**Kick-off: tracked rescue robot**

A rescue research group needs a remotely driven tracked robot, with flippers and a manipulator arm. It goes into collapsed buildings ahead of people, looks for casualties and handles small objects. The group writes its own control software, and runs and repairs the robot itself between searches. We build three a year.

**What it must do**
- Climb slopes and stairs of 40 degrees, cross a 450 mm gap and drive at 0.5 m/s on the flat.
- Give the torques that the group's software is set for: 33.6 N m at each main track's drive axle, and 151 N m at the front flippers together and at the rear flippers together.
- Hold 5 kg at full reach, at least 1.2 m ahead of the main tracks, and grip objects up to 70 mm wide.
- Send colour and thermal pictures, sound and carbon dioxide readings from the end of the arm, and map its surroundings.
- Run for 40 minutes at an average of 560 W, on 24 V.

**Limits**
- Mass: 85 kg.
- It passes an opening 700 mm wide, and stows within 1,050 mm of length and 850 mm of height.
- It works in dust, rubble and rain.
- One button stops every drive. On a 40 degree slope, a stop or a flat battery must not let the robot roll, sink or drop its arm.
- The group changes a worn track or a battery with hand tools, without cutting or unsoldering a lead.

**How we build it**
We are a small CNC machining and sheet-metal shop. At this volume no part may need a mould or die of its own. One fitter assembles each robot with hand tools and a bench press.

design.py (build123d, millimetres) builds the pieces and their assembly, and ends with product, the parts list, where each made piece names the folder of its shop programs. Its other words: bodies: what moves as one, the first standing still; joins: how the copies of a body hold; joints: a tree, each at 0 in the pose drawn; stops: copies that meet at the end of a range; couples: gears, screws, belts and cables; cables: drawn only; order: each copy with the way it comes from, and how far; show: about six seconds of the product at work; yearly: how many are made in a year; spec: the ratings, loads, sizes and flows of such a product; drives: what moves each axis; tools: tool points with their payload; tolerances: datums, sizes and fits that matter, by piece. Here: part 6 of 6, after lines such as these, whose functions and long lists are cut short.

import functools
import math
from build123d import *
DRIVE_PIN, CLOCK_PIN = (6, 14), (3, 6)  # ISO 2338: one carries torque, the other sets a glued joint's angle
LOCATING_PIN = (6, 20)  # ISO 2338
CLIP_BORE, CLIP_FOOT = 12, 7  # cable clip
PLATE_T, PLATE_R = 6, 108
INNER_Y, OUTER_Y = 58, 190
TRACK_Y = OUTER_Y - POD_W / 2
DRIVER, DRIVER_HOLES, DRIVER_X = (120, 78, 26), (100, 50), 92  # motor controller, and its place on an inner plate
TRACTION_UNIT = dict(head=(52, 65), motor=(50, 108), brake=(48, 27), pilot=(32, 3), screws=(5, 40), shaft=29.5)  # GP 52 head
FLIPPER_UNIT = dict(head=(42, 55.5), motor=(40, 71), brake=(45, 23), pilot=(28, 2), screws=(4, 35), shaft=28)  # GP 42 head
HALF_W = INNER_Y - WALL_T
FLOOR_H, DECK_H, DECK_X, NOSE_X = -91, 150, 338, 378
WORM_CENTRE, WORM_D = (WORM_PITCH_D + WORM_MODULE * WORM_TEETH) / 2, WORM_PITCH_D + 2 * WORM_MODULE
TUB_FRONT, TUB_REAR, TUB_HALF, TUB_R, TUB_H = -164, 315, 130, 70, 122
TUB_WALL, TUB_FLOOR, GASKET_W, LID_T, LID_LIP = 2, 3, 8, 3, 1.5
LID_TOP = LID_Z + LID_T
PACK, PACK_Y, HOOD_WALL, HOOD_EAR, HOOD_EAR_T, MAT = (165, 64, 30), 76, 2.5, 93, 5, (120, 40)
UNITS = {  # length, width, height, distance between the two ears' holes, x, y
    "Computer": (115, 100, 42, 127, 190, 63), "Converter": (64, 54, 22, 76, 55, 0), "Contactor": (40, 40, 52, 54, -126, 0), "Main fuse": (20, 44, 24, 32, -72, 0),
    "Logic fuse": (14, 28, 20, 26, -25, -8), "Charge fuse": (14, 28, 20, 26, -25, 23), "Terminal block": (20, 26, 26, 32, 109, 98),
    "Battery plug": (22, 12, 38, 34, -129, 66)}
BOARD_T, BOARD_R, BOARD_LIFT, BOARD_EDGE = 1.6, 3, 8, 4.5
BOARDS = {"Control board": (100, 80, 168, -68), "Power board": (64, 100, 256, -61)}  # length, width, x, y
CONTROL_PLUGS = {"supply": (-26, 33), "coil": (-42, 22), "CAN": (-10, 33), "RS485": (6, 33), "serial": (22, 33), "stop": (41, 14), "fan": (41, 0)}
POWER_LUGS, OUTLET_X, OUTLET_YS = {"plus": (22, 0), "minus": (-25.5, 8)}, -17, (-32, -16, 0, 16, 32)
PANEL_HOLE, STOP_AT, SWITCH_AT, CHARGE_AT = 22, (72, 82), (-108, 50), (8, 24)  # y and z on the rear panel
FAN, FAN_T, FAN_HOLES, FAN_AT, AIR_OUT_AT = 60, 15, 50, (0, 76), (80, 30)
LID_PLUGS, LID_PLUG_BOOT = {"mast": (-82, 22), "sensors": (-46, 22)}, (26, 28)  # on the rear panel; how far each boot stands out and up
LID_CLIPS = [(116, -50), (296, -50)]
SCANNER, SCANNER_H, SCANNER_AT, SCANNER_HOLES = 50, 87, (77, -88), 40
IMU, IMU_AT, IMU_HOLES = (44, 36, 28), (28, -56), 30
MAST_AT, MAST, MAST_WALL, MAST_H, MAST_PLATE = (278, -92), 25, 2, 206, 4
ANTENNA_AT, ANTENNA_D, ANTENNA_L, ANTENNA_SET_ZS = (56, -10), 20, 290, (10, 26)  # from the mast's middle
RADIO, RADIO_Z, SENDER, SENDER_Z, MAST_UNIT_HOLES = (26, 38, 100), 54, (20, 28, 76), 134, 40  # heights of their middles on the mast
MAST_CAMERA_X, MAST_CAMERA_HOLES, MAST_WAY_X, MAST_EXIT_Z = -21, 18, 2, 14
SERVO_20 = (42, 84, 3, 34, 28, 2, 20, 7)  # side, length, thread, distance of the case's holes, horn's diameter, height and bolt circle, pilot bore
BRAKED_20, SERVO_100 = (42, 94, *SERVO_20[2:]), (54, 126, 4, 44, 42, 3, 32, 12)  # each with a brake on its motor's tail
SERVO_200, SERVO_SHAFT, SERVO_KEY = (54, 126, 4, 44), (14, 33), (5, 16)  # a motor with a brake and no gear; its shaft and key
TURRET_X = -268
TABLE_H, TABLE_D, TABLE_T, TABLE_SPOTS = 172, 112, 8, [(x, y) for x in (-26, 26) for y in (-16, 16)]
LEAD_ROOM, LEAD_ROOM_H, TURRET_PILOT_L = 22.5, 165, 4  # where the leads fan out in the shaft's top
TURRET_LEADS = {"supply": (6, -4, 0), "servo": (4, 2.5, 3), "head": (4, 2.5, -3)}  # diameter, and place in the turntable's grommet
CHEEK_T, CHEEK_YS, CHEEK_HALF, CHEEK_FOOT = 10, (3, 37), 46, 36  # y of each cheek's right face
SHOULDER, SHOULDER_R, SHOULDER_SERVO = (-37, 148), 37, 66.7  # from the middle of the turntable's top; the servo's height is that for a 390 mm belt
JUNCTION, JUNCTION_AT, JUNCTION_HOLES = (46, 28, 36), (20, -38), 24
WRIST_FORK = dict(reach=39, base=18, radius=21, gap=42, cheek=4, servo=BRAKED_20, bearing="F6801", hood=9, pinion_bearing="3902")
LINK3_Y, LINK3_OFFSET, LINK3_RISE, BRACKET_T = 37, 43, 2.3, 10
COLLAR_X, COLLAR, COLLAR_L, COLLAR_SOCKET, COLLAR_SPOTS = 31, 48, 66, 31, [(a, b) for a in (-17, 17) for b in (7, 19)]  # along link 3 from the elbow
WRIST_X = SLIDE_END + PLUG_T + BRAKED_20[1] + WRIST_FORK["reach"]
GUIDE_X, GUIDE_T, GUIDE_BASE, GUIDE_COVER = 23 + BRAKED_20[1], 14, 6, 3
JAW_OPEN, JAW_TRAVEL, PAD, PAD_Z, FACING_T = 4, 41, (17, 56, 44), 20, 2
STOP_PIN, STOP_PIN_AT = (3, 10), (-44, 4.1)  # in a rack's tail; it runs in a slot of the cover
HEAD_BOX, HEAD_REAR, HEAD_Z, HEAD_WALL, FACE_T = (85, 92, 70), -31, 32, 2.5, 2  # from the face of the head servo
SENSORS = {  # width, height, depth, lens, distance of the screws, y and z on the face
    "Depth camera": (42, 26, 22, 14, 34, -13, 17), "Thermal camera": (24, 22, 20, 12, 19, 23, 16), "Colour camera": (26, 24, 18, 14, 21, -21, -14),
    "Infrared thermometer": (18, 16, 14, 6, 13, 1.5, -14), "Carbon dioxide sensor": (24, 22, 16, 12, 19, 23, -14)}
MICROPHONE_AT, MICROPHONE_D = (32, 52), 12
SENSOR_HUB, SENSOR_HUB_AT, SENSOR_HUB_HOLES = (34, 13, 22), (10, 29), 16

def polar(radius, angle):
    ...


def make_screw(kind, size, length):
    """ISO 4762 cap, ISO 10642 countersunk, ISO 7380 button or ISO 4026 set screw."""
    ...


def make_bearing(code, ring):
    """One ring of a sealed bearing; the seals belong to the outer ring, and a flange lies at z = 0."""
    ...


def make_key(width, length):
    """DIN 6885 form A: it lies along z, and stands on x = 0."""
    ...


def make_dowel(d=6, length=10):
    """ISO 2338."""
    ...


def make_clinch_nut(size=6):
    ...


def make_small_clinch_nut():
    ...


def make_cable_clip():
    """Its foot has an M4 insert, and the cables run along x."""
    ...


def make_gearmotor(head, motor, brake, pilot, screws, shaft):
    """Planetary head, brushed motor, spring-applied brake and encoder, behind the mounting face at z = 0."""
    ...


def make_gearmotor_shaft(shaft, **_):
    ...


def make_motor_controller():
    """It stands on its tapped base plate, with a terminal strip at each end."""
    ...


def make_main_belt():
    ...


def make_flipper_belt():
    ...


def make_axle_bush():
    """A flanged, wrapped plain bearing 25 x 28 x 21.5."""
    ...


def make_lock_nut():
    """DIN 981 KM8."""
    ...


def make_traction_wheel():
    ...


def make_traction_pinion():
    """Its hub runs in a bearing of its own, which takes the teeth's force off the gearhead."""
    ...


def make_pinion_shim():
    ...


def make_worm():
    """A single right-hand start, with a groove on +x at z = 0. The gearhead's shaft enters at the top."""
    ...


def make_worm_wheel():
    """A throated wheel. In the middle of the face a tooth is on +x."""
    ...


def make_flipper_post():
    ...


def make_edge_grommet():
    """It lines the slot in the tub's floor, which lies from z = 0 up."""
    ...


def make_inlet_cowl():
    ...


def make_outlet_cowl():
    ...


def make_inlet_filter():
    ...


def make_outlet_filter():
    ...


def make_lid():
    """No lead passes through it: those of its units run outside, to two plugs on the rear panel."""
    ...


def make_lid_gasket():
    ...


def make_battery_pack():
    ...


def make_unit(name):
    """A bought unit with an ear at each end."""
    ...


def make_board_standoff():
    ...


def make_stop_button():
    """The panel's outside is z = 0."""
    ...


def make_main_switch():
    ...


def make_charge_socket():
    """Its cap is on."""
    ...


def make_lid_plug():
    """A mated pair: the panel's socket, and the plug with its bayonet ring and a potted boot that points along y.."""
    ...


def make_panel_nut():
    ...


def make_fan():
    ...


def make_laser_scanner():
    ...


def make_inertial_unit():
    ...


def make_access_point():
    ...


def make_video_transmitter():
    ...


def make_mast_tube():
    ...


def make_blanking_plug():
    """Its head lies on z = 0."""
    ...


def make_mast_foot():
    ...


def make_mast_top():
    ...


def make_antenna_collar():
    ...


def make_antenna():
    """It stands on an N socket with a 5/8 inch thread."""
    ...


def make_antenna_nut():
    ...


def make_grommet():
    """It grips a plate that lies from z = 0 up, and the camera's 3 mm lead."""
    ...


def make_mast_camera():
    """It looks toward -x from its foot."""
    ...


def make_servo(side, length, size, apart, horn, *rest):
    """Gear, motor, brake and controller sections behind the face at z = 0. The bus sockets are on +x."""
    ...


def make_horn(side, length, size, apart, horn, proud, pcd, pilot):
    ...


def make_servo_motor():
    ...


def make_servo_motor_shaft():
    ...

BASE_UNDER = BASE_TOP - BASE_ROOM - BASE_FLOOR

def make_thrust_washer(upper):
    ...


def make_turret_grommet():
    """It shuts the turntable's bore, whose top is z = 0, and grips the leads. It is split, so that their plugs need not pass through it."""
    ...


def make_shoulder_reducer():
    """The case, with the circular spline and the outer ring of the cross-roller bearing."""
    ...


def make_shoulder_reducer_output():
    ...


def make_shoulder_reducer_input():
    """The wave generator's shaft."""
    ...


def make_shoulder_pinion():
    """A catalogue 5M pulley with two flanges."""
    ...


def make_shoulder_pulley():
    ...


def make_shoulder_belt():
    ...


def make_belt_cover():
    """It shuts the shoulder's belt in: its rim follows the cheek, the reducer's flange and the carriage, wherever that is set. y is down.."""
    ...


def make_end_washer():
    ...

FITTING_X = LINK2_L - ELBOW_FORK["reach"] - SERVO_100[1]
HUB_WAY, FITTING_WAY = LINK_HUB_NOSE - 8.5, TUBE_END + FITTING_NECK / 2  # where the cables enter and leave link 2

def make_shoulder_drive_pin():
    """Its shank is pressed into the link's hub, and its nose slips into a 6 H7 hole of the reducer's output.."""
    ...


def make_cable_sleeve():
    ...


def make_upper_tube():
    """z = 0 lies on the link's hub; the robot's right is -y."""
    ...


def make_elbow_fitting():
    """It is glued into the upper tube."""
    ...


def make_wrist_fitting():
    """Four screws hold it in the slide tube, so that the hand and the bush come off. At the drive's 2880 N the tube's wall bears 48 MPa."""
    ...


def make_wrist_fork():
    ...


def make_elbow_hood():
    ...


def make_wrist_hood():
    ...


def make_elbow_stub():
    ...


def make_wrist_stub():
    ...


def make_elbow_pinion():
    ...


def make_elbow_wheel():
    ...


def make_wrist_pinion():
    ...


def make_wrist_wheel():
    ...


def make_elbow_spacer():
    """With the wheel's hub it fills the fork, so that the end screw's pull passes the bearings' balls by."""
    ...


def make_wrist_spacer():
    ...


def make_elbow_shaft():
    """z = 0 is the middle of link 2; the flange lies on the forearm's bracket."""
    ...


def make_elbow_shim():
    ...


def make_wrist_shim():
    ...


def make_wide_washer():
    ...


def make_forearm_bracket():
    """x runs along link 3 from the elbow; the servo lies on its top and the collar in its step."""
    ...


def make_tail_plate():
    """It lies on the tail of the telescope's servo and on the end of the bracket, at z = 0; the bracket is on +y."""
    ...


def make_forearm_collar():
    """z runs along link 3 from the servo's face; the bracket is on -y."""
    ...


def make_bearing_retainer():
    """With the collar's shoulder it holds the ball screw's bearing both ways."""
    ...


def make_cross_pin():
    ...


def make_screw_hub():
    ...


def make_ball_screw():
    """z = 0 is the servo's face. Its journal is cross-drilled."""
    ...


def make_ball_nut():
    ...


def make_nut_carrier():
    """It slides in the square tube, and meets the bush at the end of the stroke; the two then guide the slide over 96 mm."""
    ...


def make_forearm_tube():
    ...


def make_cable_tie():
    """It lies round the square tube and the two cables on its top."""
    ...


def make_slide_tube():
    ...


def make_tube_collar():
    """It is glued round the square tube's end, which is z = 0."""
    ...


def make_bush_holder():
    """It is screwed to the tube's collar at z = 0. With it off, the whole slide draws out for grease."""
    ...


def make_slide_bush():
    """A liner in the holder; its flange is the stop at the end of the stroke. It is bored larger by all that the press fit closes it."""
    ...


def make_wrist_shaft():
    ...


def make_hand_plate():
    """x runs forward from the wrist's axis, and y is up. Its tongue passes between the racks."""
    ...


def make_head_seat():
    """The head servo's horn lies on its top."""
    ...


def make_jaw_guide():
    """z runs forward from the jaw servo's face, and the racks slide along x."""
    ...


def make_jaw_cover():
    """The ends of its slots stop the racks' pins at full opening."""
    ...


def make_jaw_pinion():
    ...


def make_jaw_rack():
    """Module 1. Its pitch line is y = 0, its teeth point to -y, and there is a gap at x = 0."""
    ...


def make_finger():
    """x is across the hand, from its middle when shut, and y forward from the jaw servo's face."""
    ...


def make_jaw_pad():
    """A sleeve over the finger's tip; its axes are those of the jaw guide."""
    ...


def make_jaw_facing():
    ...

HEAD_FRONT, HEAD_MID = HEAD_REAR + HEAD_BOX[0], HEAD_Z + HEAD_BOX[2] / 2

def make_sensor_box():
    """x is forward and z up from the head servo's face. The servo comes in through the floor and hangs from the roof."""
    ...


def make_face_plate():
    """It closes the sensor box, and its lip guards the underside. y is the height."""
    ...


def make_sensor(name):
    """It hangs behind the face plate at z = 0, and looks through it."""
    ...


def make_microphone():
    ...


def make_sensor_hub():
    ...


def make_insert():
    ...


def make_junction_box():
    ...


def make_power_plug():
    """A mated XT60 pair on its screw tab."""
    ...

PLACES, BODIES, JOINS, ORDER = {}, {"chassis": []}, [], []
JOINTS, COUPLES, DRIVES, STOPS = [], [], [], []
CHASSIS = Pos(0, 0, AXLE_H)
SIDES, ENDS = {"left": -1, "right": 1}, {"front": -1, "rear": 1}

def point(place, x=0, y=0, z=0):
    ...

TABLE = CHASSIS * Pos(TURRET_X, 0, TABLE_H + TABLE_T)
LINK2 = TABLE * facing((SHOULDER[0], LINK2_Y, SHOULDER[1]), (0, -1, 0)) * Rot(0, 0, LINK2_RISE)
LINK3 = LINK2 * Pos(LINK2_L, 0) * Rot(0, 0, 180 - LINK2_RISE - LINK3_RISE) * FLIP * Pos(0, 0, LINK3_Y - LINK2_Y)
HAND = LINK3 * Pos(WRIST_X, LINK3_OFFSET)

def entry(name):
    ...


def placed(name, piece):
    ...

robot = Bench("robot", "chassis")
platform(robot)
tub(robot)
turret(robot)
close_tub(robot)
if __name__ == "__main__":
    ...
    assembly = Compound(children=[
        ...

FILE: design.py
        *placed("Elbow stub", make_elbow_stub()),  # Elbow stub
        *placed("Elbow fitting", make_elbow_fitting()),  # Elbow fitting
        *placed("Forearm bracket", make_forearm_bracket()),  # Forearm bracket
        *placed("Tail plate", make_tail_plate()),  # Tail plate
        *placed("Screw hub", make_screw_hub()),  # Screw hub
        *placed("Forearm collar", make_forearm_collar()),  # Forearm collar
        *placed("Bearing retainer", make_bearing_retainer()),  # Bearing retainer
        *placed("Nut carrier", make_nut_carrier()),  # Nut carrier
        *placed("Slide tube", make_slide_tube()),  # Slide tube
        *placed("Tube collar", make_tube_collar()),  # Tube collar
        *placed("Bush holder", make_bush_holder()),  # Bush holder
        *placed("Slide bush", make_slide_bush()),  # Slide bush
        *placed("Wrist fork", make_wrist_fork()),  # Wrist fork
        *placed("Wrist stub", make_wrist_stub()),  # Wrist stub
        *placed("Wrist fitting", make_wrist_fitting()),  # Wrist fitting
        *placed("Wrist shaft", make_wrist_shaft()),  # Wrist shaft
        *placed("Wrist spacer", make_wrist_spacer()),  # Wrist spacer
        *placed("Wrist hood", make_wrist_hood()),  # Wrist hood
        *placed("Hand plate", make_hand_plate()),  # Hand plate
        *placed("Jaw guide", make_jaw_guide()),  # Jaw guide
        *placed("Jaw pinion", make_jaw_pinion()),  # Jaw pinion
        *placed("Jaw rack", make_jaw_rack()),  # Jaw rack
        *placed("Jaw cover", make_jaw_cover()),  # Jaw cover
        *placed("Finger", make_finger()),  # Finger
        *placed("Jaw pad", make_jaw_pad()),  # Jaw pad
        *placed("Jaw facing", make_jaw_facing()),  # Jaw facing
        *placed("Head seat", make_head_seat()),  # Head seat
        *placed("Sensor box", make_sensor_box()),  # Sensor box
        *placed("Face plate", make_face_plate()),  # Face plate
        *placed("Elbow shaft", make_elbow_shaft()),  # Elbow shaft
        *placed("Elbow spacer", make_elbow_spacer()),  # Elbow spacer
        *placed("End washer", make_end_washer()),  # End washer
        *placed("Elbow hood", make_elbow_hood()),  # Elbow hood
        *placed("Lid", make_lid()),  # Lid
        *placed("Lid gasket", make_lid_gasket()),  # Lid gasket
        *placed("Mast foot", make_mast_foot()),  # Mast foot
        *placed("Mast tube", make_mast_tube()),  # Mast tube
        *placed("Mast top", make_mast_top()),  # Mast top
        *placed("Antenna collar", make_antenna_collar()),  # Antenna collar
        *placed("Inlet cowl", make_inlet_cowl()),  # Inlet cowl
        *placed("Outlet cowl", make_outlet_cowl()),  # Outlet cowl
        *placed("Inlet filter", make_inlet_filter()),  # Inlet filter
        *placed("Outlet filter", make_outlet_filter()),  # Outlet filter
        *placed("Belt cover", make_belt_cover()),  # Belt cover
        *placed("Flipper post", make_flipper_post()),  # Flipper post
        *placed("Worm wheel", make_worm_wheel()),  # Worm wheel
        *placed("Worm", make_worm()),  # Worm
        *placed("Flipper motor", make_gearmotor(**FLIPPER_UNIT)),  # Flipper motor
        *placed("Flipper motor shaft", make_gearmotor_shaft(**FLIPPER_UNIT)),  # Flipper motor shaft
        *placed("Clinch nut", make_clinch_nut()),  # Clinch nut
        *placed("Dowel", make_dowel()),  # Dowel
        *placed("Motor controller", make_motor_controller()),  # Motor controller
        *placed("Cable clip", make_cable_clip()),  # Cable clip
        *placed("Thrust bearing housing washer", make_thrust_washer(False)),  # Thrust bearing housing washer
        *placed("Thrust bearing shaft washer", make_thrust_washer(True)),  # Thrust bearing shaft washer
        *placed("Braked servo 20 W", make_servo(*BRAKED_20)),  # Braked servo 20 W
        *placed("Braked servo 20 W horn", make_horn(*BRAKED_20)),  # Braked servo 20 W horn
        *placed("Axle bush", make_axle_bush()),  # Axle bush
        *placed("Drive pin", make_dowel(*DRIVE_PIN)),  # Drive pin
        *placed("Traction wheel", make_traction_wheel()),  # Traction wheel

        *placed("Traction pinion", make_traction_pinion()),  # Traction pinion
        *placed("Pinion shim", make_pinion_shim()),  # Pinion shim
        *placed("Traction motor", make_gearmotor(**TRACTION_UNIT)),  # Traction motor
        *placed("Traction motor shaft", make_gearmotor_shaft(**TRACTION_UNIT)),  # Traction motor shaft
        *placed("Cap screw M4x30", make_screw("Cap", 4, 30)),  # Cap screw M4x30
        *placed("Main belt", make_main_belt()),  # Main belt
        *placed("Lock nut", make_lock_nut()),  # Lock nut
        *placed("Flipper belt", make_flipper_belt()),  # Flipper belt
        *placed("Board standoff", make_board_standoff()),  # Board standoff
        *placed("Small clinch nut", make_small_clinch_nut()),  # Small clinch nut
        *placed("Edge grommet", make_edge_grommet()),  # Edge grommet
        *placed("Stop button", make_stop_button()),  # Stop button
        *placed("Panel nut", make_panel_nut()),  # Panel nut
        *placed("Main switch", make_main_switch()),  # Main switch
        *placed("Charge socket", make_charge_socket()),  # Charge socket
        *placed("Lid plug", make_lid_plug()),  # Lid plug
        *placed("Fan", make_fan()),  # Fan
        *placed("Computer", make_unit("Computer")),  # Computer
        *placed("Converter", make_unit("Converter")),  # Converter
        *placed("Contactor", make_unit("Contactor")),  # Contactor
        *placed("Main fuse", make_unit("Main fuse")),  # Main fuse
        *placed("Logic fuse", make_unit("Logic fuse")),  # Logic fuse
        *placed("Charge fuse", make_unit("Charge fuse")),  # Charge fuse
        *placed("Terminal block", make_unit("Terminal block")),  # Terminal block
        *placed("Battery plug", make_unit("Battery plug")),  # Battery plug
        *placed("Battery pack", make_battery_pack()),  # Battery pack
        *placed("Turret grommet", make_turret_grommet()),  # Turret grommet
        *placed("Locating pin", make_dowel(*LOCATING_PIN)),  # Locating pin
        *placed("Junction box", make_junction_box()),  # Junction box
        *placed("Power plug", make_power_plug()),  # Power plug
        *placed("Shoulder reducer input", make_shoulder_reducer_input()),  # Shoulder reducer input
        *placed("Shoulder reducer output", make_shoulder_reducer_output()),  # Shoulder reducer output
        *placed("Shoulder reducer", make_shoulder_reducer()),  # Shoulder reducer
        *placed("Shoulder drive pin", make_shoulder_drive_pin()),  # Shoulder drive pin
        *placed("Servo 200 W", make_servo_motor()),  # Servo 200 W
        *placed("Servo 200 W shaft", make_servo_motor_shaft()),  # Servo 200 W shaft
        *placed("Shoulder pinion", make_shoulder_pinion()),  # Shoulder pinion
        *placed("Shoulder belt", make_shoulder_belt()),  # Shoulder belt
        *placed("Shoulder pulley", make_shoulder_pulley()),  # Shoulder pulley
        *placed("Cable sleeve", make_cable_sleeve()),  # Cable sleeve
        *placed("Upper tube", make_upper_tube()),  # Upper tube
        *placed("Elbow pinion", make_elbow_pinion()),  # Elbow pinion
        *placed("Servo 100 W", make_servo(*SERVO_100)),  # Servo 100 W
        *placed("Servo 100 W horn", make_horn(*SERVO_100)),  # Servo 100 W horn
        *placed("Clock pin", make_dowel(*CLOCK_PIN)),  # Clock pin
        *placed("Elbow wheel", make_elbow_wheel()),  # Elbow wheel
        *placed("Servo 20 W", make_servo(*SERVO_20)),  # Servo 20 W
        *placed("Servo 20 W horn", make_horn(*SERVO_20)),  # Servo 20 W horn
        *placed("Ball screw", make_ball_screw()),  # Ball screw
        *placed("Ball nut", make_ball_nut()),  # Ball nut
        *placed("Cross pin", make_cross_pin()),  # Cross pin
        *placed("Forearm tube", make_forearm_tube()),  # Forearm tube
        *placed("Cable tie", make_cable_tie()),  # Cable tie
        *placed("Wrist pinion", make_wrist_pinion()),  # Wrist pinion
        *placed("Wrist wheel", make_wrist_wheel()),  # Wrist wheel
        *placed("Wrist shim", make_wrist_shim()),  # Wrist shim
        *placed("Wide washer", make_wide_washer()),  # Wide washer
        *placed("Stop pin", make_dowel(*STOP_PIN)),  # Stop pin
        *placed("Sensor hub", make_sensor_hub()),  # Sensor hub
        *placed("Insert", make_insert()),  # Insert
        *placed("Microphone", make_microphone()),  # Microphone
        *placed("Depth camera", make_sensor("Depth camera")),  # Depth camera
        *placed("Thermal camera", make_sensor("Thermal camera")),  # Thermal camera
        *placed("Colour camera", make_sensor("Colour camera")),  # Colour camera
        *placed("Infrared thermometer", make_sensor("Infrared thermometer")),  # Infrared thermometer
        *placed("Carbon dioxide sensor", make_sensor("Carbon dioxide sensor")),  # Carbon dioxide sensor
        *placed("Elbow shim", make_elbow_shim()),  # Elbow shim
        *placed("Laser scanner", make_laser_scanner()),  # Laser scanner
        *placed("Inertial unit", make_inertial_unit()),  # Inertial unit
        *placed("Grommet", make_grommet()),  # Grommet
        *placed("Blanking plug", make_blanking_plug()),  # Blanking plug
        *placed("Mast camera", make_mast_camera()),  # Mast camera
        *placed("Access point", make_access_point()),  # Access point
        *placed("Video transmitter", make_video_transmitter()),  # Video transmitter
        *placed("Antenna", make_antenna()),  # Antenna
        *placed("Antenna nut", make_antenna_nut()),  # Antenna nut
        *placed("Bearing 30-8 inner ring", make_bearing("30-8", "inner")),  # Bearing 30-8 inner ring
        *placed("Bearing 30-8 outer ring", make_bearing("30-8", "outer")),  # Bearing 30-8 outer ring
        *placed("Bearing 3004 inner ring", make_bearing("3004", "inner")),  # Bearing 3004 inner ring
        *placed("Bearing 3004 outer ring", make_bearing("3004", "outer")),  # Bearing 3004 outer ring
        *placed("Bearing 3005 inner ring", make_bearing("3005", "inner")),  # Bearing 3005 inner ring
        *placed("Bearing 3005 outer ring", make_bearing("3005", "outer")),  # Bearing 3005 outer ring
        *placed("Bearing 3902 inner ring", make_bearing("3902", "inner")),  # Bearing 3902 inner ring
        *placed("Bearing 3902 outer ring", make_bearing("3902", "outer")),  # Bearing 3902 outer ring
        *placed("Bearing 6002 inner ring", make_bearing("6002", "inner")),  # Bearing 6002 inner ring
        *placed("Bearing 6002 outer ring", make_bearing("6002", "outer")),  # Bearing 6002 outer ring
        *placed("Bearing 6008 inner ring", make_bearing("6008", "inner")),  # Bearing 6008 inner ring
        *placed("Bearing 6008 outer ring", make_bearing("6008", "outer")),  # Bearing 6008 outer ring
        *placed("Bearing 6800 inner ring", make_bearing("6800", "inner")),  # Bearing 6800 inner ring
        *placed("Bearing 6800 outer ring", make_bearing("6800", "outer")),  # Bearing 6800 outer ring
        *placed("Bearing 6808 inner ring", make_bearing("6808", "inner")),  # Bearing 6808 inner ring
        *placed("Bearing 6808 outer ring", make_bearing("6808", "outer")),  # Bearing 6808 outer ring
        *placed("Bearing 6907 inner ring", make_bearing("6907", "inner")),  # Bearing 6907 inner ring
        *placed("Bearing 6907 outer ring", make_bearing("6907", "outer")),  # Bearing 6907 outer ring
        *placed("Bearing 6908 inner ring", make_bearing("6908", "inner")),  # Bearing 6908 inner ring
        *placed("Bearing 6908 outer ring", make_bearing("6908", "outer")),  # Bearing 6908 outer ring
        *placed("Bearing 7004 inner ring", make_bearing("7004", "inner")),  # Bearing 7004 inner ring
        *placed("Bearing 7004 outer ring", make_bearing("7004", "outer")),  # Bearing 7004 outer ring
        *placed("Bearing F6801 inner ring", make_bearing("F6801", "inner")),  # Bearing F6801 inner ring
        *placed("Bearing F6801 outer ring", make_bearing("F6801", "outer")),  # Bearing F6801 outer ring
        *placed("Bearing F6904 inner ring", make_bearing("F6904", "inner")),  # Bearing F6904 inner ring
        *placed("Bearing F6904 outer ring", make_bearing("F6904", "outer")),  # Bearing F6904 outer ring
        *placed("Bearing NKI 20-16 inner ring", make_bearing("NKI 20-16", "inner")),  # Bearing NKI 20-16 inner ring
        *placed("Bearing NKI 20-16 outer ring", make_bearing("NKI 20-16", "outer")),  # Bearing NKI 20-16 outer ring
        *placed("Button screw M3x6", make_screw("Button", 3, 6)),  # Button screw M3x6
        *placed("Button screw M4x10", make_screw("Button", 4, 10)),  # Button screw M4x10
        *placed("Button screw M4x12", make_screw("Button", 4, 12)),  # Button screw M4x12
        *placed("Button screw M4x8", make_screw("Button", 4, 8)),  # Button screw M4x8
        *placed("Button screw M5x8", make_screw("Button", 5, 8)),  # Button screw M5x8
        *placed("Cap screw M2.5x4", make_screw("Cap", 2.5, 4)),  # Cap screw M2.5x4
        *placed("Cap screw M2.5x6", make_screw("Cap", 2.5, 6)),  # Cap screw M2.5x6
        *placed("Cap screw M3x10", make_screw("Cap", 3, 10)),  # Cap screw M3x10
        *placed("Cap screw M3x12", make_screw("Cap", 3, 12)),  # Cap screw M3x12
        *placed("Cap screw M3x16", make_screw("Cap", 3, 16)),  # Cap screw M3x16
        *placed("Cap screw M3x20", make_screw("Cap", 3, 20)),  # Cap screw M3x20
        *placed("Cap screw M3x25", make_screw("Cap", 3, 25)),  # Cap screw M3x25
        *placed("Cap screw M3x6", make_screw("Cap", 3, 6)),  # Cap screw M3x6
        *placed("Cap screw M3x8", make_screw("Cap", 3, 8)),  # Cap screw M3x8
        *placed("Cap screw M4x10", make_screw("Cap", 4, 10)),  # Cap screw M4x10
        *placed("Cap screw M4x12", make_screw("Cap", 4, 12)),  # Cap screw M4x12
        *placed("Cap screw M4x16", make_screw("Cap", 4, 16)),  # Cap screw M4x16
        *placed("Cap screw M4x20", make_screw("Cap", 4, 20)),  # Cap screw M4x20
        *placed("Cap screw M4x35", make_screw("Cap", 4, 35)),  # Cap screw M4x35
        *placed("Cap screw M4x8", make_screw("Cap", 4, 8)),  # Cap screw M4x8
        *placed("Cap screw M5x10", make_screw("Cap", 5, 10)),  # Cap screw M5x10
        *placed("Cap screw M5x14", make_screw("Cap", 5, 14)),  # Cap screw M5x14
        *placed("Cap screw M5x16", make_screw("Cap", 5, 16)),  # Cap screw M5x16
        *placed("Cap screw M5x20", make_screw("Cap", 5, 20)),  # Cap screw M5x20
        *placed("Cap screw M5x8", make_screw("Cap", 5, 8)),  # Cap screw M5x8
        *placed("Cap screw M6x16", make_screw("Cap", 6, 16)),  # Cap screw M6x16
        *placed("Cap screw M8x40", make_screw("Cap", 8, 40)),  # Cap screw M8x40
        *placed("Countersunk screw M3x10", make_screw("Countersunk", 3, 10)),  # Countersunk screw M3x10
        *placed("Countersunk screw M3x12", make_screw("Countersunk", 3, 12)),  # Countersunk screw M3x12
        *placed("Countersunk screw M3x16", make_screw("Countersunk", 3, 16)),  # Countersunk screw M3x16
        *placed("Countersunk screw M3x8", make_screw("Countersunk", 3, 8)),  # Countersunk screw M3x8
        *placed("Countersunk screw M4x10", make_screw("Countersunk", 4, 10)),  # Countersunk screw M4x10
        *placed("Countersunk screw M4x12", make_screw("Countersunk", 4, 12)),  # Countersunk screw M4x12
        *placed("Countersunk screw M4x16", make_screw("Countersunk", 4, 16)),  # Countersunk screw M4x16
        *placed("Countersunk screw M4x20", make_screw("Countersunk", 4, 20)),  # Countersunk screw M4x20
        *placed("Countersunk screw M4x8", make_screw("Countersunk", 4, 8)),  # Countersunk screw M4x8
        *placed("Countersunk screw M5x14", make_screw("Countersunk", 5, 14)),  # Countersunk screw M5x14
        *placed("Countersunk screw M5x16", make_screw("Countersunk", 5, 16)),  # Countersunk screw M5x16
        *placed("Countersunk screw M5x20", make_screw("Countersunk", 5, 20)),  # Countersunk screw M5x20
        *placed("Countersunk screw M6x16", make_screw("Countersunk", 6, 16)),  # Countersunk screw M6x16
        *placed("Countersunk screw M6x20", make_screw("Countersunk", 6, 20)),  # Countersunk screw M6x20
        *placed("Key 10x8x28", make_key(10, 28)),  # Key 10x8x28
        *placed("Key 12x6x20", make_key(12, 20)),  # Key 12x6x20
        *placed("Key 3x3x10", make_key(3, 10)),  # Key 3x3x10
        *placed("Key 4x4x12", make_key(4, 12)),  # Key 4x4x12
        *placed("Key 4x4x18", make_key(4, 18)),  # Key 4x4x18
        *placed("Key 5x5x16", make_key(5, 16)),  # Key 5x5x16
        *placed("Key 5x5x20", make_key(5, 20)),  # Key 5x5x20
        *placed("Key 6x6x36", make_key(6, 36)),  # Key 6x6x36
        *placed("Key 8x7x20", make_key(8, 20)),  # Key 8x7x20
        *placed("Key 8x7x22", make_key(8, 22)),  # Key 8x7x22
        *placed("Set screw M4x5", make_screw("Set", 4, 5)),  # Set screw M4x5
        *placed("Set screw M5x8", make_screw("Set", 5, 8)),  # Set screw M5x8
    ])


# ================================================================ cables
def cable(d, *legs, finish="black rubber", bend=5):
    """A leg is a body, a frame, and the cable's corners in that frame. Each corner is rounded to so many diameters, or as far as there is room."""
    bodies, spots = zip(*((body, Vector(point(frame, *p))) for body, frame, *points in legs for p in points))
    runs = [b - a for a, b in zip(spots, spots[1:])]
    leans = [0, *(math.tan(math.radians(a.get_angle(b) / 2)) for a, b in zip(runs, runs[1:])), 0]
    room = [run.length / max(a + b, 0.001) for run, a, b in zip(runs, leans, leans[1:])]
    cuts = [lean * min(bend * d, *room[max(k - 1, 0) : k + 1]) for k, lean in enumerate(leans)]
    through = []
    for k, run in enumerate(runs):
        way = run.normalized()
        ends = [(bodies[k], spots[k] + way * cuts[k]), (bodies[k + 1], spots[k + 1] - way * cuts[k + 1])]
        through += [[body, [round(v, 2) for v in spot], [round(v, 3) + 0.0 for v in way]] for body, spot in ends[(ends[0][1] - ends[1][1]).length < 2 :]]
    return {"d": d, "finish": finish, "through": through}


def legs_on(body, frame):
    return lambda *points: (body, frame, *points)


in_chassis, in_tub, in_mast = legs_on("chassis", CHASSIS), legs_on("chassis", CHASSIS * Pos(0, 0, DECK_H)), legs_on("chassis", PLACES["Mast tube"][0])
on_turret, on_link2, on_link3 = legs_on("turret", TABLE), legs_on("shoulder", LINK2), legs_on("elbow", LINK3)
on_slide, on_hand, in_head = legs_on("telescope", HAND), legs_on("wrist", HAND), legs_on("head", PLACES["Sensor box"][0])


def plug(board, spot, z):
    """From a plug on a board straight up to that height."""
    x, y = BOARDS[board][2] + spot[0], BOARDS[board][3] + spot[1]
    return in_tub((x, y, TUB_FLOOR + BOARD_LIFT + BOARD_T), (x, y, z))


def stud(unit, side, z):
    """From a stud of a fuse or the contactor straight up to that height."""
    _, width, height, _, x, y = UNITS[unit]
    return in_tub((x, y + side * width / 4, TUB_FLOOR + height + 6), (x, y + side * width / 4, z))


def back(leg):
    return (*leg[:2], *leg[:1:-1])


def control(name, z):
    return plug("Control board", CONTROL_PLUGS[name], z)


def outlet(k, z):
    return plug("Power board", (OUTLET_X, OUTLET_YS[k]), z)


def through_turret(name, x, y, z):
    """A lead from its place in the cable tube's top, through the turntable's grommet and straight up to that height."""
    spot = TURRET_LEADS[name][1:]
    return on_turret((x, y, LEAD_ROOM_H - 1 - TABLE_H - TABLE_T), (*spot, -TABLE_T + 2), (*spot, z))


def into_plug(name, x, y, z):
    """From that height straight down into the boot of one of the lid's plugs."""
    x, y = TUB_REAR + LID_PLUG_BOOT[0] + x, LID_PLUGS[name][0] + y
    return in_tub((x, y, z), (x, y, LID_PLUGS[name][1] + LID_PLUG_BOOT[1]))


def from_socket(name, y, z, height):
    """From the back of that plug's socket, inside the tub, up to that height."""
    y, z = LID_PLUGS[name][0] + y, LID_PLUGS[name][1] + z
    return in_tub((LID_SOCKET, y, z), (LID_SOCKET - 20 + z - LID_PLUGS[name][1], y, z), (LID_SOCKET - 20 + z - LID_PLUGS[name][1], y, height))


def out_of_mast(y, z):
    """From the mast's inside through its sleeve, and down to its plug."""
    return in_mast((z - 3, y, MAST_EXIT_Z + z), (34, y, MAST_EXIT_Z + z), (56 + z, 12 + y, MAST_EXIT_Z - 8 + z)), into_plug("mast", z, y, 84)


def along_lid(y):
    """Through both clips, and down to the sensors' plug."""
    (first, line), (last, _), lift = *LID_CLIPS, LID_TOP + CLIP_FOOT + 4
    return in_tub((first - 8, line + y, lift), (first + 14, line + y, lift), (first + 44, line + y, LID_TOP + 2.6), (last - 44, line + y, LID_TOP + 2.6),
                  (last - 14, line + y, lift), (TUB_REAR + LID_PLUG_BOOT[0], line + y, lift)), into_plug("sensors", 0, y, 84)


def turn_round_slide(start, end, radius):
    """One loose turn round the sliding tube, with a bight on the far side; together they pay out the stroke."""
    turn = [(start + (end - start) * k / 5, *polar(radius * bulge, 72 * k - 20)) for k, bulge in enumerate((1, 1, 1, 1.1, 2.1, 1.6))]
    return on_link3(*((x, LINK3_OFFSET + y, -z) for x, y, z in turn[:3])), on_slide(*((x - WRIST_X, y, -z) for x, y, z in turn[3:]))


RED, LOOP = "#b0201c rubber", 12  # the plus leads; the radius of a free loop, in diameters
PACK_END, SWITCH_BACK, TRACK_TERMINAL, FLIPPER_TERMINAL = -PACK[0] / 2, TUB_REAR - 24, INNER_Y + PLATE_T + DRIVER[2] - 8, HALF_W - DRIVER[2] + 8
COMPUTER_FRONT, COMPUTER_REAR, CONVERTER_FRONT, CONVERTER_REAR = (UNITS[name][4] + way * UNITS[name][0] / 2 for name in ("Computer", "Converter") for way in (-1, 1))
PLUG_X, PLUG_Y, PLUG_TOP = *UNITS["Battery plug"][4:], TUB_FLOOR + UNITS["Battery plug"][2]
BLOCK_X, BLOCK_Y, BLOCK_TOP = *UNITS["Terminal block"][4:], TUB_FLOOR + UNITS["Terminal block"][2]
ELBOW_SOCKET, SENSOR_HUB_TOP, LID_SOCKET = FITTING_X + 13, HEAD_Z + HEAD_WALL + SENSOR_HUB[2], TUB_REAR - 18
MOTOR_STRIP, SUPPLY_STRIP, JUNCTION_FACE = DRIVER_X - 52, DRIVER_X + 52, JUNCTION_AT[1] + JUNCTION[1] / 2
TELESCOPE_SOCKET, SHOULDER_SOCKET = COLLAR_X + 13 - BRAKED_20[1], CHEEK_YS[1] + 13 - SERVO_200[1]
TURRET_SOCKET, WRIST_SOCKET, JAW_SOCKET = (face + 13 - BRAKED_20[1] for face in (BASE_UNDER, -WRIST_FORK["reach"], GUIDE_X))

# Battery rail, 24 V 20 Ah: two pairs of packs in series, each pair on its own plug with 4 mm2; then 10 mm2 through the 60 A fuse and the main switch to the contactor.
#   The packs are charged in place with the main switch off: 20 A from the socket on the rear panel, through a 25 A fuse and 2.5 mm2. Each balances its own cells.
# Motor rail, 24 V 60 A: from the contactor to the power board. The coil is fed through the stop button and Q1 of the control board, so either cuts every drive.
#   Every brake is spring-applied and is held off from this rail by its own driver, so a stop, a blown fuse or a flat pack sets them all.
#   On a stop the control board also disables the controllers over CAN, and the motors feed nothing back into the rail.
#   Each traction motor, 10.8 A, 22 A peak: 25 A fuse, 2 x 2.5 mm2 to the controller on its inner plate, then one cable for motor and brake and one for the encoder.
#   Each flipper motor, 6 A, 16 A peak: 20 A fuse, 2 x 1.5 mm2 to the controller on a middle wall, then one cable for motor and brake and one for the encoder.
#   Seven servos with their own drivers and encoders, 12 A, 22 A peak: 25 A fuse, 2 x 2.5 mm2 up the cable tube to the XT60 plug and the junction box;
#   from there four-core cables take supply and bus: 5 A fuse and 0.5 mm2 to the turret's servo, 15 A and 1 mm2 to the shoulder's,
#   15 A and 1.5 mm2 to the elbow's, and 1 mm2 on from servo to servo. Turret, shoulder, elbow, telescope, wrist and jaws have brakes.
#   From the wall's clip to the turntable's grommet, 200 mm, the three leads are loose, fine-stranded cores in braided sleeves, which wind up by the turret's half turn.
#   The encoders of flippers and servos are absolute over many turns, so no axis needs homing.
# Logic rail, 12 V 8 A, from the converter, which has a 10 A fuse after the main switch, to the terminal block: 3 A outlets for the computer, access point,
#   video transmitter with the mast camera, scanner and sensor hub. The inertial unit is fed over USB.
#   The lid is free of the tub once two plugs on the rear panel are pulled: the mast's (Ethernet, two supplies, two video lines) and the sensors' (two USB, a supply).
# Sensor rail, from the hub in the head: 5 V 2 A for the depth camera, thermometer, gas sensor and microphone, and 12 V for the two analogue cameras.
#   The head's cable ends at the terminal block; its USB goes on to the computer and its two video lines to the video transmitter, which streams through the access point.
# Control board, 24 V 1 A, looped through at the converter: RS232 to the computer, CAN to the four controllers, RS485 to the servos, stop button, coil and fan.
CABLES = [
    # Each pair of packs: the link between them, their two leads to the plug, and plus and minus from its socket
    *(lead for side in SIDES.values() for lead in (
        cable(4, in_tub((PACK_END, side * 90, 20), (-102, side * 90, 20), (-102, side * 90, 50), (PACK_END, side * 90, 50))),
        cable(4, in_tub((PACK_END, side * PLUG_Y, 54), (PLUG_X + 5, side * PLUG_Y, 54), (PLUG_X + 5, side * PLUG_Y, PLUG_TOP)), finish=RED),
        cable(4, in_tub((PACK_END, side * 78, 22), (-108, side * 78, 22), (-108, side * 78, 62), (PLUG_X - 5, side * PLUG_Y, 62), (PLUG_X - 5, side * PLUG_Y, PLUG_TOP))),
        cable(4, in_tub((PLUG_X + 5, side * (PLUG_Y - 6), 15), (PLUG_X + 5, side * 32, 15), (-94, side * 30, 15), (-94, side * 30, 52)), back(stud("Main fuse", 1, 52)),
              finish=RED),
        cable(4, in_tub((PLUG_X - 5, side * (PLUG_Y - 6), 15), (PLUG_X - 5, side * 44, 15), (PLUG_X - 5, side * 44, 76), (84, side * 12 - 4, 76), (112, side * 12 - 8, 56)),
              back(plug("Power board", POWER_LUGS["minus"], 56))))),
    # Charge socket: plus through its fuse to the packs' side of the main fuse, and minus
    cable(3, in_tub((SWITCH_BACK, CHARGE_AT[0], 20), (112, CHARGE_AT[0], 20), (92, CHARGE_AT[0], 44)), back(stud("Charge fuse", 1, 44)), finish=RED),
    cable(3, stud("Charge fuse", -1, 44), back(stud("Main fuse", 1, 44)), finish=RED),
    cable(3, in_tub((SWITCH_BACK, CHARGE_AT[0] - 3, 28), (226, 0, 28), (226, -30, 34)), back(plug("Power board", POWER_LUGS["minus"], 34))),
    # Fuse, main switch, contactor, power board; the leads keep to the aisle, so that both hoods lift straight out
    cable(6, stud("Main fuse", -1, 88), in_tub((108, -24, 88), (200, -100, 88), (245, -104, 46), (SWITCH_BACK, -104, 46)), finish=RED),
    cable(6, stud("Contactor", -1, 98), in_tub((104, -30, 98), (200, -106, 98), (250, -108, 55), (SWITCH_BACK, -108, 55)), finish=RED),
    cable(6, stud("Contactor", 1, 106), back(plug("Power board", POWER_LUGS["plus"], 106)), finish=RED),
    # Converter: plus through the logic fuse, minus, and 12 V to the terminal block; from there 12 V and the head's USB to the computer
    cable(4, stud("Contactor", -1, 82), in_tub((-72, -22, 66)), back(stud("Logic fuse", -1, 56)), finish=RED),
    cable(3, stud("Logic fuse", 1, 48), in_tub((2, -1, 48), (2, -1, 14), (CONVERTER_FRONT, -1, 14)), finish=RED),
    cable(3, plug("Power board", POWER_LUGS["minus"], 46), in_tub((112, -20, 46), (112, -20, 14), (CONVERTER_REAR, -20, 14))),
    cable(4, in_tub((CONVERTER_REAR, 20, 14), (BLOCK_X, 20, 14), (BLOCK_X, BLOCK_Y - 13, 14))),
    *(cable(3, in_tub((BLOCK_X + 10, BLOCK_Y + y, 20), (COMPUTER_FRONT, BLOCK_Y + y, 20))) for y in (-6, 6)),
    # Control board
    cable(3, control("supply", 36), in_tub((104, -12, 36), (104, -12, 14), (CONVERTER_REAR, -12, 14))),
    cable(3, control("coil", 42), in_tub((100, -32, 42), (-126, -36, 42), (-126, -20, 42))),
    cable(3, control("stop", 82), in_tub((240, STOP_AT[0], 82), (TUB_REAR - 44, *STOP_AT))),
    cable(2, control("fan", 50), in_tub((270, FAN_AT[0] - 18, 50), (TUB_REAR - TUB_WALL - FAN_T, FAN_AT[0] - 18, 50))),
    cable(3, control("serial", 30), in_tub((190, 13, 30))),
    # Each traction drive: supply, motor with brake, encoder
    *(lead for k, side in enumerate(SIDES.values()) for lead in (
        cable(6, outlet(k, 70), in_tub((196 - 10 * k, -4, 70)), in_chassis((196 - 10 * k, -4, 56), (124, side * 14, 56), (124, side * 116, 56), (SUPPLY_STRIP, side * 116, 16),
                                                                            (SUPPLY_STRIP, side * TRACK_TERMINAL, 16))),
        cable(5, in_chassis((MOTOR_STRIP, side * TRACK_TERMINAL, 0), (MOTOR_STRIP, side * (TRACK_Y - 18.5), 0), (9, side * (TRACK_Y - 18.5), 0))),
        cable(3, in_chassis((MOTOR_STRIP, side * TRACK_TERMINAL, -24), (MOTOR_STRIP, side * 104, -24), (58, side * TRACK_Y, -24), (58, side * TRACK_Y, 0),
                            (29, side * TRACK_Y, 0))))),
    # Each flipper drive: supply, motor with brake, encoder. The front one's controller is on the left wall.
    *(lead for k, end in enumerate(ENDS.values()) for lead in (
        cable(5, outlet(2 + k, 62), in_tub((176 - 10 * k, -4, 62)),
              in_chassis((176 - 10 * k, -4, 64 + 6 * k), (52, -end * 4, 64 + 6 * k), (52, end * FLIPPER_TERMINAL, 64 + 6 * k))),
        cable(4, in_chassis((end * 52, end * FLIPPER_TERMINAL, 14), (end * 52, end * 17.5, 14), (end * 52, end * 17.5, -WORM_CENTRE),
                            (end * 64.5, end * 17.5, -WORM_CENTRE))),
        cable(3, in_chassis((end * 52, end * FLIPPER_TERMINAL, 26), (end * 52, 0, 26), (end * 28, 0, -10), (end * 28, 0, -WORM_CENTRE), (end * 44.5, 0, -WORM_CENTRE))))),
    # CAN, from controller to controller
    cable(3, control("CAN", 40), in_tub((156, -6, 40)),
          in_chassis((156, -6, 100), (110, -22, 56), (110, -104, 56), (SUPPLY_STRIP, -104, -6), (SUPPLY_STRIP, -TRACK_TERMINAL, -6))),
    *(cable(3, in_chassis((52, side * FLIPPER_TERMINAL, 48), (52, side * 14, 48), (98, side * 14, 54), (98, side * 104, 54), (SUPPLY_STRIP, side * 104, -24),
                          (SUPPLY_STRIP, side * TRACK_TERMINAL, -24))) for side in SIDES.values()),
    cable(3, in_chassis((52, -FLIPPER_TERMINAL, 38), (52, FLIPPER_TERMINAL, 38))),
    # The arm's supply: through the wall's clip and up the cable tube to the plug, and on to the junction box
    cable(6, outlet(4, 52), in_tub((146, -2, 52)),
          in_chassis((146, -2, 100), (-90, 0, 100), (-170, 42, 63.5), (-230, 42, 63.5), (TURRET_X - 2.4, 42, 66), (TURRET_X - 2.4, 0, 66), (TURRET_X - 2.4, 0, 92)),
          through_turret("supply", -2.4, 0, 20), on_turret((-38, -20, 20), (-38, -20, 49.7))),
    cable(6, on_turret((-38, -29, 73), (-38, -76, 73), (-38, -76, 18), (20, -76, 18), (20, -52, 18))),
    # Turret servo: the bus comes in, and goes on up the cable tube to the junction box in the cable that brings its supply from there
    cable(3, control("RS485", 46), in_tub((134, -8, 46)), in_chassis((134, -8, 86), (-90, -7, 86), (-146, -7, TURRET_SOCKET), (-186, -7, TURRET_SOCKET))),
    cable(4, in_chassis((-186, 7, TURRET_SOCKET), (-156, 7, TURRET_SOCKET), (-156, 32, 74), (-200, 39.5, 68.5), (TURRET_X + 2.3, 39.5, 68.5), (TURRET_X + 2.3, 2.2, 70),
                        (TURRET_X + 2.3, 2.2, 92)), through_turret("servo", 2.3, 2.2, 20), on_turret((20, JUNCTION_FACE, 20)), bend=3.5),
    # Shoulder servo; then from servo to servo: elbow, telescope, wrist, jaws, head
    cable(5, on_turret((43, -38, 14), (66, -38, 14), (52, SHOULDER_SOCKET, SHOULDER_SERVO - 7), (25, SHOULDER_SOCKET, SHOULDER_SERVO - 7)), bend=LOOP),
    cable(6, on_turret((-3, -38, 12), (-62, -38, 12), (-66, -66, 50), (-66, -70, 108)),
          on_link2((0, -4, 54), (HUB_WAY - 1, -46, 40), (HUB_WAY - 1, -46, 2.2), (HUB_WAY - 1, 0, 2.2), (FITTING_WAY + 1, 7, 2.2), (FITTING_WAY + 1, -22, 2.2),
                   (FITTING_WAY - 3, -58, -2), (ELBOW_SOCKET + 12, -58, -7), (ELBOW_SOCKET, -25, -7)), bend=LOOP),
    cable(5, on_link2((ELBOW_SOCKET, -25, 7), (ELBOW_SOCKET, -44, 7), (400, -48, 8), (450, -76, 14), (528, -62, 14), (520, -64, -26), (468, -82, -36), (470, -78, -112)),
          on_link3((-10, 10, 48), (TELESCOPE_SOCKET, 84, 44), (TELESCOPE_SOCKET, 82, 7), (TELESCOPE_SOCKET, 62, 7)), bend=LOOP),
    cable(5, on_link3((TELESCOPE_SOCKET, 62, -7), (TELESCOPE_SOCKET, 80, -7), (100, 71, 0), (130, 66, 4), (290, 66, 4), (326, 74, 18)),
          *turn_round_slide(342, 408, 66), on_slide((WRIST_SOCKET, -62, 50), (WRIST_SOCKET, -62, 7), (WRIST_SOCKET, -19, 7)), bend=LOOP),
    # The wrist's cables pass beside its axis, where they keep their length; the head's have a bight for half a turn each way.
    cable(5, on_slide((WRIST_SOCKET, -19, -7), (WRIST_SOCKET, -44, -7), (-64, -44, 0), (-44, -34, 50), (-4, 0, 52)),
          on_hand((JAW_SOCKET - 14, -48, 44), (JAW_SOCKET, -48, -7), (JAW_SOCKET, -19, -7)), bend=LOOP),
    cable(4, on_hand((JAW_SOCKET, -19, 7), (JAW_SOCKET, -36, 7), (JAW_SOCKET + 10, -34, 100), (46, 44, 108), (26, 44, 24)),
          in_head((-56, 33, 12), (-56, 33.5, 46), (-24, 33.5, 46), (-8, 39.5, 52), (24, 39.5, 60), (27, 22, 69), (21, 7, 71)), bend=LOOP),
    # From the terminal block to the junction box, from there along the whole arm to the sensor hub, and on to each sensor and the microphone
    cable(4, in_tub((BLOCK_X, BLOCK_Y - 13, 24), (BLOCK_X, 34, 24), (122, 16, 30), (122, -4, 30)),
          in_chassis((122, -4, 108), (-90, 8, 108), (-170, 46, 72), (-200, 44.5, 68.5), (-230, 44.5, 68.5), (TURRET_X + 2.3, 47, 64.5), (TURRET_X + 2.3, -2.2, 64.5),
                     (TURRET_X + 2.3, -2.2, 92)), through_turret("head", 2.3, -2.2, 17), on_turret((5, JUNCTION_FACE, 17)), bend=3.5),
    cable(4, on_turret((-3, -32, 17), (-22, -33.5, 15), (-56, -33.5, 15), (-74, -56, 50), (-76, -60, 108)),
          on_link2((-4, -10, 44), (HUB_WAY - 6, -40, 32), (HUB_WAY, -40, -3), (HUB_WAY, 0, -3), (FITTING_WAY, 7, -3), (FITTING_WAY, -14, -3), (FITTING_WAY, -44, -3),
                   (FITTING_WAY + 20, -74, -20), (474, -88, -13), (465, -83, -117)),
          on_link3((-14, 8, 53), (-30, 78, 48), (30, 74, 10), (100, 70, 9), (130, 65.5, 9), (290, 65.5, 9), (326, 73, 23)), *turn_round_slide(348, 414, 66),
          on_slide((-50, -20, 58), (-4, 6, 56)), on_hand((JAW_SOCKET - 4, -30, 58), (JAW_SOCKET + 4, -30, 104), (40, 44, 112), (21, 44, 26)),
          in_head((-52, 28, 12), (-52, 28.5, 46), (-7, 28.5, 46)), bend=LOOP),
    *(cable(2, in_head((4 * k - 4, 27, SENSOR_HUB_TOP), (4 * k - 4, 27, 94 - 4 * k), (25, 27, 94 - 4 * k), (25, y - 5, HEAD_MID + z - 6),
                       (HEAD_FRONT - depth, y - 5, HEAD_MID + z - 6))) for k, (_, _, depth, _, _, y, z) in enumerate(SENSORS.values())),
    cable(2, in_head((14, 33, SENSOR_HUB_TOP), (14, 33, 84), (MICROPHONE_AT[0], 30, 84), (MICROPHONE_AT[0], 37, 84))),
    # Scanner and inertial unit: along the lid to their plug; from its socket two USB leads to the computer, and the scanner's supply
    cable(5, in_tub((SCANNER_AT[0], SCANNER_AT[1] + SCANNER / 2, LID_TOP + 11), (SCANNER_AT[0] + 12, LID_CLIPS[0][1] - 2.6, LID_TOP + 11)), *along_lid(-2.6)),
    cable(4, in_tub((IMU_AT[0] + IMU[0] / 2, LID_CLIPS[0][1] + 2.6, LID_TOP + 11)), *along_lid(2.6)),
    *(cable(4, from_socket("sensors", y, -2, 62), in_tub((272 + y, 34 - 2 * y, 62), (272 + y, 34 - 2 * y, 30), (COMPUTER_REAR, 34 - 2 * y, 30))) for y in (-3, 3)),
    cable(3, from_socket("sensors", 0, 3, 68), in_tub((250, 16, 68), (BLOCK_X, BLOCK_Y - 8, 68), (BLOCK_X, BLOCK_Y - 8, BLOCK_TOP))),
    # Mast, inside the tub and from its plug on: the access point's Ethernet and supply, and the video transmitter's supply with the head's video
    cable(4, from_socket("mast", -3, -2, 74), in_tub((266, 18, 74), (266, 18, 30), (COMPUTER_REAR, 18, 30))),
    cable(3, from_socket("mast", 0, 3, 86), in_tub((250, -10, 86), (BLOCK_X, BLOCK_Y, 76), (BLOCK_X, BLOCK_Y, BLOCK_TOP))),
    cable(4, from_socket("mast", 3, -2, 80), in_tub((256, 0, 92), (BLOCK_X, BLOCK_Y + 8, 84), (BLOCK_X, BLOCK_Y + 8, BLOCK_TOP))),
    cable(4, in_mast((-MAST / 2, -3, RADIO_Z), (2, -3, RADIO_Z)), *out_of_mast(-2.6, -1.2)),

    cable(3, in_mast((-MAST / 2, 1, RADIO_Z - 3), (-2, 1, RADIO_Z - 3)), *out_of_mast(0, 2.8)),
    cable(4, in_mast((MAST / 2, 3, SENDER_Z), (-2, 4, SENDER_Z), (-5, 5, RADIO_Z)), *out_of_mast(2.6, -1.2)),
    # The video transmitter's Ethernet; camera; antenna
    cable(3, in_mast((MAST / 2, 0, SENDER_Z - 3), (2, 0, SENDER_Z - 3), (-2, 0, RADIO_Z + 3), (-MAST / 2, 1, RADIO_Z + 3))),
    cable(3, in_mast((MAST_CAMERA_X + 15, 0, MAST_H + 32), (5, 0, MAST_H + 32), (MAST_WAY_X, 0, MAST_H + 10), (MAST_WAY_X, 0, MAST_H - 10), (0, -6, MAST_H - 30), (0, -6, SENDER_Z),
                     (MAST / 2, -2, SENDER_Z))),
    cable(4, in_mast((-25, 19, 20), (-25, 32, 20), (ANTENNA_AT[0] + 18, 28, 20), (ANTENNA_AT[0] + 18, 20, -36), (*ANTENNA_AT, -36), (*ANTENNA_AT, -14))),
]

product = {
    "name": "Tracked rescue robot", "yearly": 3,
    "pieces": {name: entry(name) for name in PLACES}, "bodies": BODIES, "joins": JOINS, "order": ORDER + robot.steps,
    "joints": JOINTS, "couples": COUPLES, "drives": DRIVES, "stops": STOPS, "cables": CABLES,
    # Pins that are pressed into two pieces: their holes are reamed through both at assembly.
    "tolerances": {"together": [["Elbow shaft", "Forearm bracket"], ["Deck", "Base housing"]]},
    "tools": [{"on": "Jaw guide-1", "at": point(HAND, GUIDE_X + PAD_Z + PAD[2] / 2), "payload_kg": 5}],
    "spec": {"grams": 85000, "size": [None, 600, None], "volts": 24, "watts": 560, "run_hours": 0.67,
             "loads": [{"joint": f"{end} flippers", "newton_metres": 151} for end in ENDS] + [{"joint": f"{side} track", "newton_metres": 33.6} for side in SIDES]},
    "show": [{"move": {"left track": 300, "right track": 300, "front flippers": 36, "elbow": 60, "shoulder": 30}, "seconds": 1.3},
             {"move": {"left track": 540, "right track": 420, "front flippers": 0, "rear flippers": 36, "shoulder": 110, "elbow": 110}, "seconds": 1.3},
             {"move": {"turret": 35, "telescope": 200, "wrist": -35, "head": 60, "jaws": 120, "rear flippers": 0}, "seconds": 1.3},
             {"move": {"shoulder": 135, "head": -30, "wrist": -20}, "seconds": 0.7},
             {"move": {"jaws": 20, "head": 0}, "seconds": 0.6},
             {"move": {"shoulder": 95, "elbow": 95, "telescope": 40, "turret": -20, "wrist": 10}, "seconds": 1.2}],
}
